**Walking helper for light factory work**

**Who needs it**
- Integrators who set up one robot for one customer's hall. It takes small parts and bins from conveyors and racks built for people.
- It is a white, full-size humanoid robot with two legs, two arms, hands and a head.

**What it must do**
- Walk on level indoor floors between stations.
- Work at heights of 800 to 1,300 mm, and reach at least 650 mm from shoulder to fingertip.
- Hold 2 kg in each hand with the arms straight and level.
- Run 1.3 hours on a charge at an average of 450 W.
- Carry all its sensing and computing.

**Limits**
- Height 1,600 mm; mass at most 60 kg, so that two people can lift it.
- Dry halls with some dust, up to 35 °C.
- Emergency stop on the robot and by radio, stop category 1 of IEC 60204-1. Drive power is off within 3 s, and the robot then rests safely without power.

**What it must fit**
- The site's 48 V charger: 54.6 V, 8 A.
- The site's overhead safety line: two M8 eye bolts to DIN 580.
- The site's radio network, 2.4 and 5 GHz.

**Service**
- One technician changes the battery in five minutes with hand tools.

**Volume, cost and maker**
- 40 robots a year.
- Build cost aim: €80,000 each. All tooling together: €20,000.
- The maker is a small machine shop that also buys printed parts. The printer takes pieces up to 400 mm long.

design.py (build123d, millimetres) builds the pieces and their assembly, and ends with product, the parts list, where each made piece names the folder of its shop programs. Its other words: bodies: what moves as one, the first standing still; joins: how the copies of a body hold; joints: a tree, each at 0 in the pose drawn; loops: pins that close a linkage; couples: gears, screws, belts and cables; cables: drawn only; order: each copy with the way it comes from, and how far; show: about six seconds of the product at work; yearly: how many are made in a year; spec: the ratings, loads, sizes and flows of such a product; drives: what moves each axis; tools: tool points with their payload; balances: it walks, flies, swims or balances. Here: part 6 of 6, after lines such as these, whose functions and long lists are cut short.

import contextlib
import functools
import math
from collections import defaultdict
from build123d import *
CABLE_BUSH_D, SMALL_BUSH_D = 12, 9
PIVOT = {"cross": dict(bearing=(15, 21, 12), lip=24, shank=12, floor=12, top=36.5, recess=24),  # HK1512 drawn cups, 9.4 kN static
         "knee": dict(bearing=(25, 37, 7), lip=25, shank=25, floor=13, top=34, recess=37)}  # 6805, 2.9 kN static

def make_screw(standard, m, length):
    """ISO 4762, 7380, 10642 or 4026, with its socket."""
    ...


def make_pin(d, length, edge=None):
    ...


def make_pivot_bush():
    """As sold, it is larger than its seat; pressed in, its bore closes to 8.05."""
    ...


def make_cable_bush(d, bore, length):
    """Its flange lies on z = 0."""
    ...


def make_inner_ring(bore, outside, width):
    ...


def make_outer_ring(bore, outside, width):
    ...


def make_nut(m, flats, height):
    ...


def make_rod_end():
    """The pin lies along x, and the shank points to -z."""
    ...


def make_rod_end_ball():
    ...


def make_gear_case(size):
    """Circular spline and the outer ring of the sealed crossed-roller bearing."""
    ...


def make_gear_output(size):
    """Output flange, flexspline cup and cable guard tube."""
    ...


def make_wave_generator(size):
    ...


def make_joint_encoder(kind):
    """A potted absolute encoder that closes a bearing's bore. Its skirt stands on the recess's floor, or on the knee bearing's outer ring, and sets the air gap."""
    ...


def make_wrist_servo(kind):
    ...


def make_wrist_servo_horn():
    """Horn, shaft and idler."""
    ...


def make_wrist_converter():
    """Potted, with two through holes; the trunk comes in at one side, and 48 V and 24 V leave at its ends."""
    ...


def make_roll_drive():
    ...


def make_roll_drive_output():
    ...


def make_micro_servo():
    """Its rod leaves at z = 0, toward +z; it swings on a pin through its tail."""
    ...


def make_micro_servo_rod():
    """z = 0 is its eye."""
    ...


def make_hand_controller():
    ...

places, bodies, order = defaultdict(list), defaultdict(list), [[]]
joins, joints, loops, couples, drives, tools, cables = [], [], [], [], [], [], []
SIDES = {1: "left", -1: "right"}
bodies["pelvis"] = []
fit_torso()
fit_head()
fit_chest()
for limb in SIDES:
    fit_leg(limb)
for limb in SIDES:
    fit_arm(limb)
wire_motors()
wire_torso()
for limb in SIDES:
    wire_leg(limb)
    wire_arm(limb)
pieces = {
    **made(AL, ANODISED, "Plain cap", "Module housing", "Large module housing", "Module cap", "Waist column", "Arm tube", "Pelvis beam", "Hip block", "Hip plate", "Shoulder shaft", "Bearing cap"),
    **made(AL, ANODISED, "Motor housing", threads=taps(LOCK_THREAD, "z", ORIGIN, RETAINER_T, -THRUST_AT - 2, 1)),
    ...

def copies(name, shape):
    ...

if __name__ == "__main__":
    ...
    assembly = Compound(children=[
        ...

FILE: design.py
        *copies("Jam nut", make_nut(8, 13, 4)),  # Jam nut
        *copies("Rod end", make_rod_end()),  # Rod end
        *copies("Rod end ball", make_rod_end_ball()),  # Rod end ball
        *copies("Pivot bush", make_pivot_bush()),  # Pivot bush
        *copies("Knee bearing outer ring", make_outer_ring(*PIVOT["knee"]["bearing"])),  # Knee bearing outer ring
        *copies("Knee bearing inner ring", make_inner_ring(*PIVOT["knee"]["bearing"])),  # Knee bearing inner ring
        *copies("Knee encoder", make_joint_encoder("knee")),  # Knee encoder
        *copies("Small cable bush", make_cable_bush(SMALL_BUSH_D, 7.4, 8)),  # Small cable bush
        *copies("Gear case 20", make_gear_case(20)),  # Gear case 20
        *copies("Gear output 20", make_gear_output(20)),  # Gear output 20
        *copies("Wave generator 20", make_wave_generator(20)),  # Wave generator 20
        *copies("Wrist converter", make_wrist_converter()),  # Wrist converter
        *copies("Wrist pitch servo", make_wrist_servo("pitch")),  # Wrist pitch servo
        *copies("Wrist pitch horn", make_wrist_servo_horn()),  # Wrist pitch horn
        *copies("Wrist yaw servo", make_wrist_servo("yaw")),  # Wrist yaw servo
        *copies("Wrist yaw horn", make_wrist_servo_horn()),  # Wrist yaw horn
        *copies("Roll drive", make_roll_drive()),  # Roll drive
        *copies("Roll drive output", make_roll_drive_output()),  # Roll drive output
        *copies("Micro servo", make_micro_servo()),  # Micro servo
        *copies("Micro servo rod", make_micro_servo_rod()),  # Micro servo rod
        *copies("Hand controller", make_hand_controller()),  # Hand controller
        *copies("Button screw M3x12", make_screw("ISO7380", 3, 12)),  # Button screw M3x12
        *copies("Button screw M8x30", make_screw("ISO7380", 8, 30)),  # Button screw M8x30
        *copies("Countersunk screw M3x12", make_screw("ISO10642", 3, 12)),  # Countersunk screw M3x12
        *copies("Countersunk screw M4x12", make_screw("ISO10642", 4, 12)),  # Countersunk screw M4x12
        *copies("Countersunk screw M4x16", make_screw("ISO10642", 4, 16)),  # Countersunk screw M4x16
        *copies("Countersunk screw M5x20", make_screw("ISO10642", 5, 20)),  # Countersunk screw M5x20
        *copies("Knurled pin 2x8", make_pin(2, 8)),  # Knurled pin 2x8
        *copies("Knurled pin 2x10", make_pin(2, 10)),  # Knurled pin 2x10
        *copies("Knurled pin 2x12", make_pin(2, 12)),  # Knurled pin 2x12
        *copies("Knurled pin 2x18", make_pin(2, 18)),  # Knurled pin 2x18
        *copies("Knurled pin 2x22", make_pin(2, 22)),  # Knurled pin 2x22
        *copies("Knurled pin 3x10", make_pin(3, 10)),  # Knurled pin 3x10
        *copies("Knurled pin 3x16", make_pin(3, 16)),  # Knurled pin 3x16
        *copies("Knurled pin 3x18", make_pin(3, 18)),  # Knurled pin 3x18
        *copies("Pin 4x12", make_pin(4, 12)),  # Pin 4x12
        *copies("Pin 8x12", make_pin(8, 12)),  # Pin 8x12
        *copies("Pin 8x14", make_pin(8, 14)),  # Pin 8x14
        *copies("Pin 8x16", make_pin(8, 16)),  # Pin 8x16
        *copies("Pin 8x20", make_pin(8, 20)),  # Pin 8x20
        *copies("Pin 8x26", make_pin(8, 26)),  # Pin 8x26
        *copies("Pin 8x45", make_pin(8, 45)),  # Pin 8x45
        *copies("Pin 8x60", make_pin(8, 60)),  # Pin 8x60
        *copies("Screw M2x6", make_screw("ISO4762", 2, 6)),  # Screw M2x6
        *copies("Screw M2x8", make_screw("ISO4762", 2, 8)),  # Screw M2x8
        *copies("Screw M2.5x5", make_screw("ISO4762", 2.5, 5)),  # Screw M2.5x5
        *copies("Screw M2.5x8", make_screw("ISO4762", 2.5, 8)),  # Screw M2.5x8
        *copies("Screw M2.5x10", make_screw("ISO4762", 2.5, 10)),  # Screw M2.5x10
        *copies("Screw M2.5x12", make_screw("ISO4762", 2.5, 12)),  # Screw M2.5x12
        *copies("Screw M3x6", make_screw("ISO4762", 3, 6)),  # Screw M3x6
        *copies("Screw M3x8", make_screw("ISO4762", 3, 8)),  # Screw M3x8
        *copies("Screw M3x10", make_screw("ISO4762", 3, 10)),  # Screw M3x10
        *copies("Screw M3x12", make_screw("ISO4762", 3, 12)),  # Screw M3x12
        *copies("Screw M3x14", make_screw("ISO4762", 3, 14)),  # Screw M3x14
        *copies("Screw M3x16", make_screw("ISO4762", 3, 16)),  # Screw M3x16
        *copies("Screw M3x18", make_screw("ISO4762", 3, 18)),  # Screw M3x18
        *copies("Screw M3x20", make_screw("ISO4762", 3, 20)),  # Screw M3x20
        *copies("Screw M3x25", make_screw("ISO4762", 3, 25)),  # Screw M3x25
        *copies("Screw M3x35", make_screw("ISO4762", 3, 35)),  # Screw M3x35
        *copies("Screw M3x40", make_screw("ISO4762", 3, 40)),  # Screw M3x40
        *copies("Screw M3x55", make_screw("ISO4762", 3, 55)),  # Screw M3x55
        *copies("Screw M4x6", make_screw("ISO4762", 4, 6)),  # Screw M4x6
        *copies("Screw M4x10", make_screw("ISO4762", 4, 10)),  # Screw M4x10
        *copies("Screw M4x12", make_screw("ISO4762", 4, 12)),  # Screw M4x12
        *copies("Screw M4x16", make_screw("ISO4762", 4, 16)),  # Screw M4x16
        *copies("Screw M4x20", make_screw("ISO4762", 4, 20)),  # Screw M4x20
        *copies("Screw M4x25", make_screw("ISO4762", 4, 25)),  # Screw M4x25
        *copies("Screw M4x60", make_screw("ISO4762", 4, 60)),  # Screw M4x60
        *copies("Screw M5x16", make_screw("ISO4762", 5, 16)),  # Screw M5x16
        *copies("Screw M5x20", make_screw("ISO4762", 5, 20)),  # Screw M5x20
        *copies("Screw M5x25", make_screw("ISO4762", 5, 25)),  # Screw M5x25
        *copies("Screw M6x25", make_screw("ISO4762", 6, 25)),  # Screw M6x25
        *copies("Screw M6x90", make_screw("ISO4762", 6, 90)),  # Screw M6x90
        *copies("Screw M8x35", make_screw("ISO4762", 8, 35)),  # Screw M8x35
        *copies("Set screw M4x6", make_screw("ISO4026", 4, 6)),  # Set screw M4x6
    ])


def joints_of(side, **angles):
    return {f"{SIDES[side]} {name.replace('_', ' ')}": angle for name, angle in angles.items()}


def both(**angles):
    return {**joints_of(1, **angles), **joints_of(-1, **angles)}


def grip(angle):
    return both(index_finger=angle, middle_finger=angle, ring_finger=angle, little_finger=angle, thumb=angle / 4)


def stride(side):
    return {**joints_of(side, hip_yaw=8, hip_roll=5, hip_pitch=-42, knee=66, ankle_pitch=-20, ankle_roll=-5, shoulder_pitch=20, shoulder_roll=14, elbow=-25),
            **joints_of(-side, hip_yaw=0, hip_roll=-3, hip_pitch=4, knee=4, ankle_pitch=-8, ankle_roll=3, shoulder_pitch=-28, shoulder_roll=14, elbow=-50), "waist": 8 * side}


def crouch(knee):
    return both(hip_yaw=0, hip_roll=0, hip_pitch=-0.55 * knee, knee=knee, ankle_pitch=-0.45 * knee, ankle_roll=0)


product = {
    "name": "4 humanoid robot",
    "yearly": 40,
    "pieces": pieces,
    "bodies": dict(bodies),
    "joins": joins,
    "joints": joints,
    "loops": loops,
    "couples": couples,
    "drives": drives,
    "tools": tools,
    "balances": True,
    # The power button switches the battery on, and the charge socket reaches it (54.6 V, 8 A), both through the drawer connector.
    # 48 V, 40 A go from its fuse through the contactor (2 x 6 mm2) to the power board, whose fuses feed each leg (15 A, two cores of 18 AWG a pole), each arm and the waist (10 A, two of 0.5 mm2).
    # The drivers are given a share of these currents; a motor's own 9 A, 16 A at its peak, flow only between its driver and its windings.
    # Over 57.9 V a chopper on the board turns on the brake resistor (710 W, in bursts); a 5 A fuse on the board and the resistor's thermal fuse cut it off if it stays on.
    # 12 V, 15 A from the converter, which is fed ahead of the contactor, go through fuses of 5 A to each computer, to the safety unit, and to the neck servos, whose switch follows the 48 V.
    # The computers feed their own fans, and the rear one the two exhaust fans: 8 l/s from hem and neck carry off the chest's 110 W at 11 K.
    # A lead from the converter's fused 48 V input feeds the board's precharge. Only the reset button starts the drives: the safety unit switches the precharge on, and closes the contactor 0.3 s later.
    # Stop button (two channels) and radio stop go to the safety unit. It has the front computer lower the robot into a squat, and through it the rear one draw in and lower the arms, and opens the contactor after 2 s, whatever the computer does;
    # if the mirror contact doesn't answer, it switches the battery off. The squat needs no power: the hips lie on their actuators' bumpers (-72 degrees), the knees on their buffers (111) and the ankles
    # on their stops (-52), and the centre of mass, 37 ahead of the ankles, holds them there. No motor has a brake. If the supply fails, each driver brakes its motor and lives on what that generates,
    # so that the legs sink slowly; but nothing balances the robot then, and near people it works on a tether from its hoist eyes.
    # 5 V over USB from the computers: stereo camera and inertial unit. Two coaxial leads reach the aerials.
    # Five CAN FD buses of 1 kHz pass over the power board into the trunks: one for each leg and one for waist and neck from the front computer, one for each arm from the rear. Each is a line with 120 ohm at both ends.
    # A leg's trunk runs through the hip yaw servo to the thigh's splitter, whose 10 A fuses feed three driver boards and the shin's splitter with two more. Each splitter gives 5 V to its three sensors:
    # the hip's and the knee's encoders, or the ankle's and the foot's force sensor. Each driver board reads its rotor's magnet and its winding's thermistor, and in a joint module the inductive output encoder (3.3 V).
    # At the thigh's splitter the trunk ends in an eight-way plug, which fits none of the six-way outlets. Its contacts are clicked in once it is threaded through the hip plate.
    # An arm's trunk runs from each driver board's outlet through the hollow shaft to the next one's inlet, and on through the wrist converter to the roll drive. The converter's 24 V, 6.2 A feed
    # the two wrist servos and the hand controller with its six micro servos.
    "cables": cables,
    "order": order[0],
    "show": [
        {"move": both(shoulder_roll=14), "seconds": 0.3},
        {"move": stride(1), "seconds": 0.7},
        {"move": stride(-1), "seconds": 0.8},
        {"move": {**crouch(80), **both(shoulder_pitch=-62, shoulder_roll=10, arm_yaw=-8, elbow=-35, forearm_roll=12, wrist_pitch=14, wrist_yaw=10, thumb_swing=45), "waist": 0, "neck pitch": 32}, "seconds": 1},
        {"move": grip(55), "seconds": 0.5},
        {"move": {**crouch(0), **both(shoulder_pitch=-28, elbow=-82, wrist_pitch=20), "waist": 40, "neck yaw": 35, "neck pitch": 8}, "seconds": 1.2},
        {"move": {**grip(0), **both(shoulder_pitch=-48, elbow=-48, wrist_pitch=6), "neck yaw": 0, "neck pitch": 24}, "seconds": 0.6},
        {"move": {**both(shoulder_pitch=0, arm_yaw=0, elbow=0, forearm_roll=0, wrist_pitch=0, wrist_yaw=0, thumb_swing=0), "waist": 0, "neck pitch": 0}, "seconds": 0.9},
        {"move": both(shoulder_roll=0), "seconds": 0.3},
    ],
    "spec": {"grams": 45000, "size": [None, None, 1600], "volts": 48, "watts": 450, "run_hours": 1.3},
}
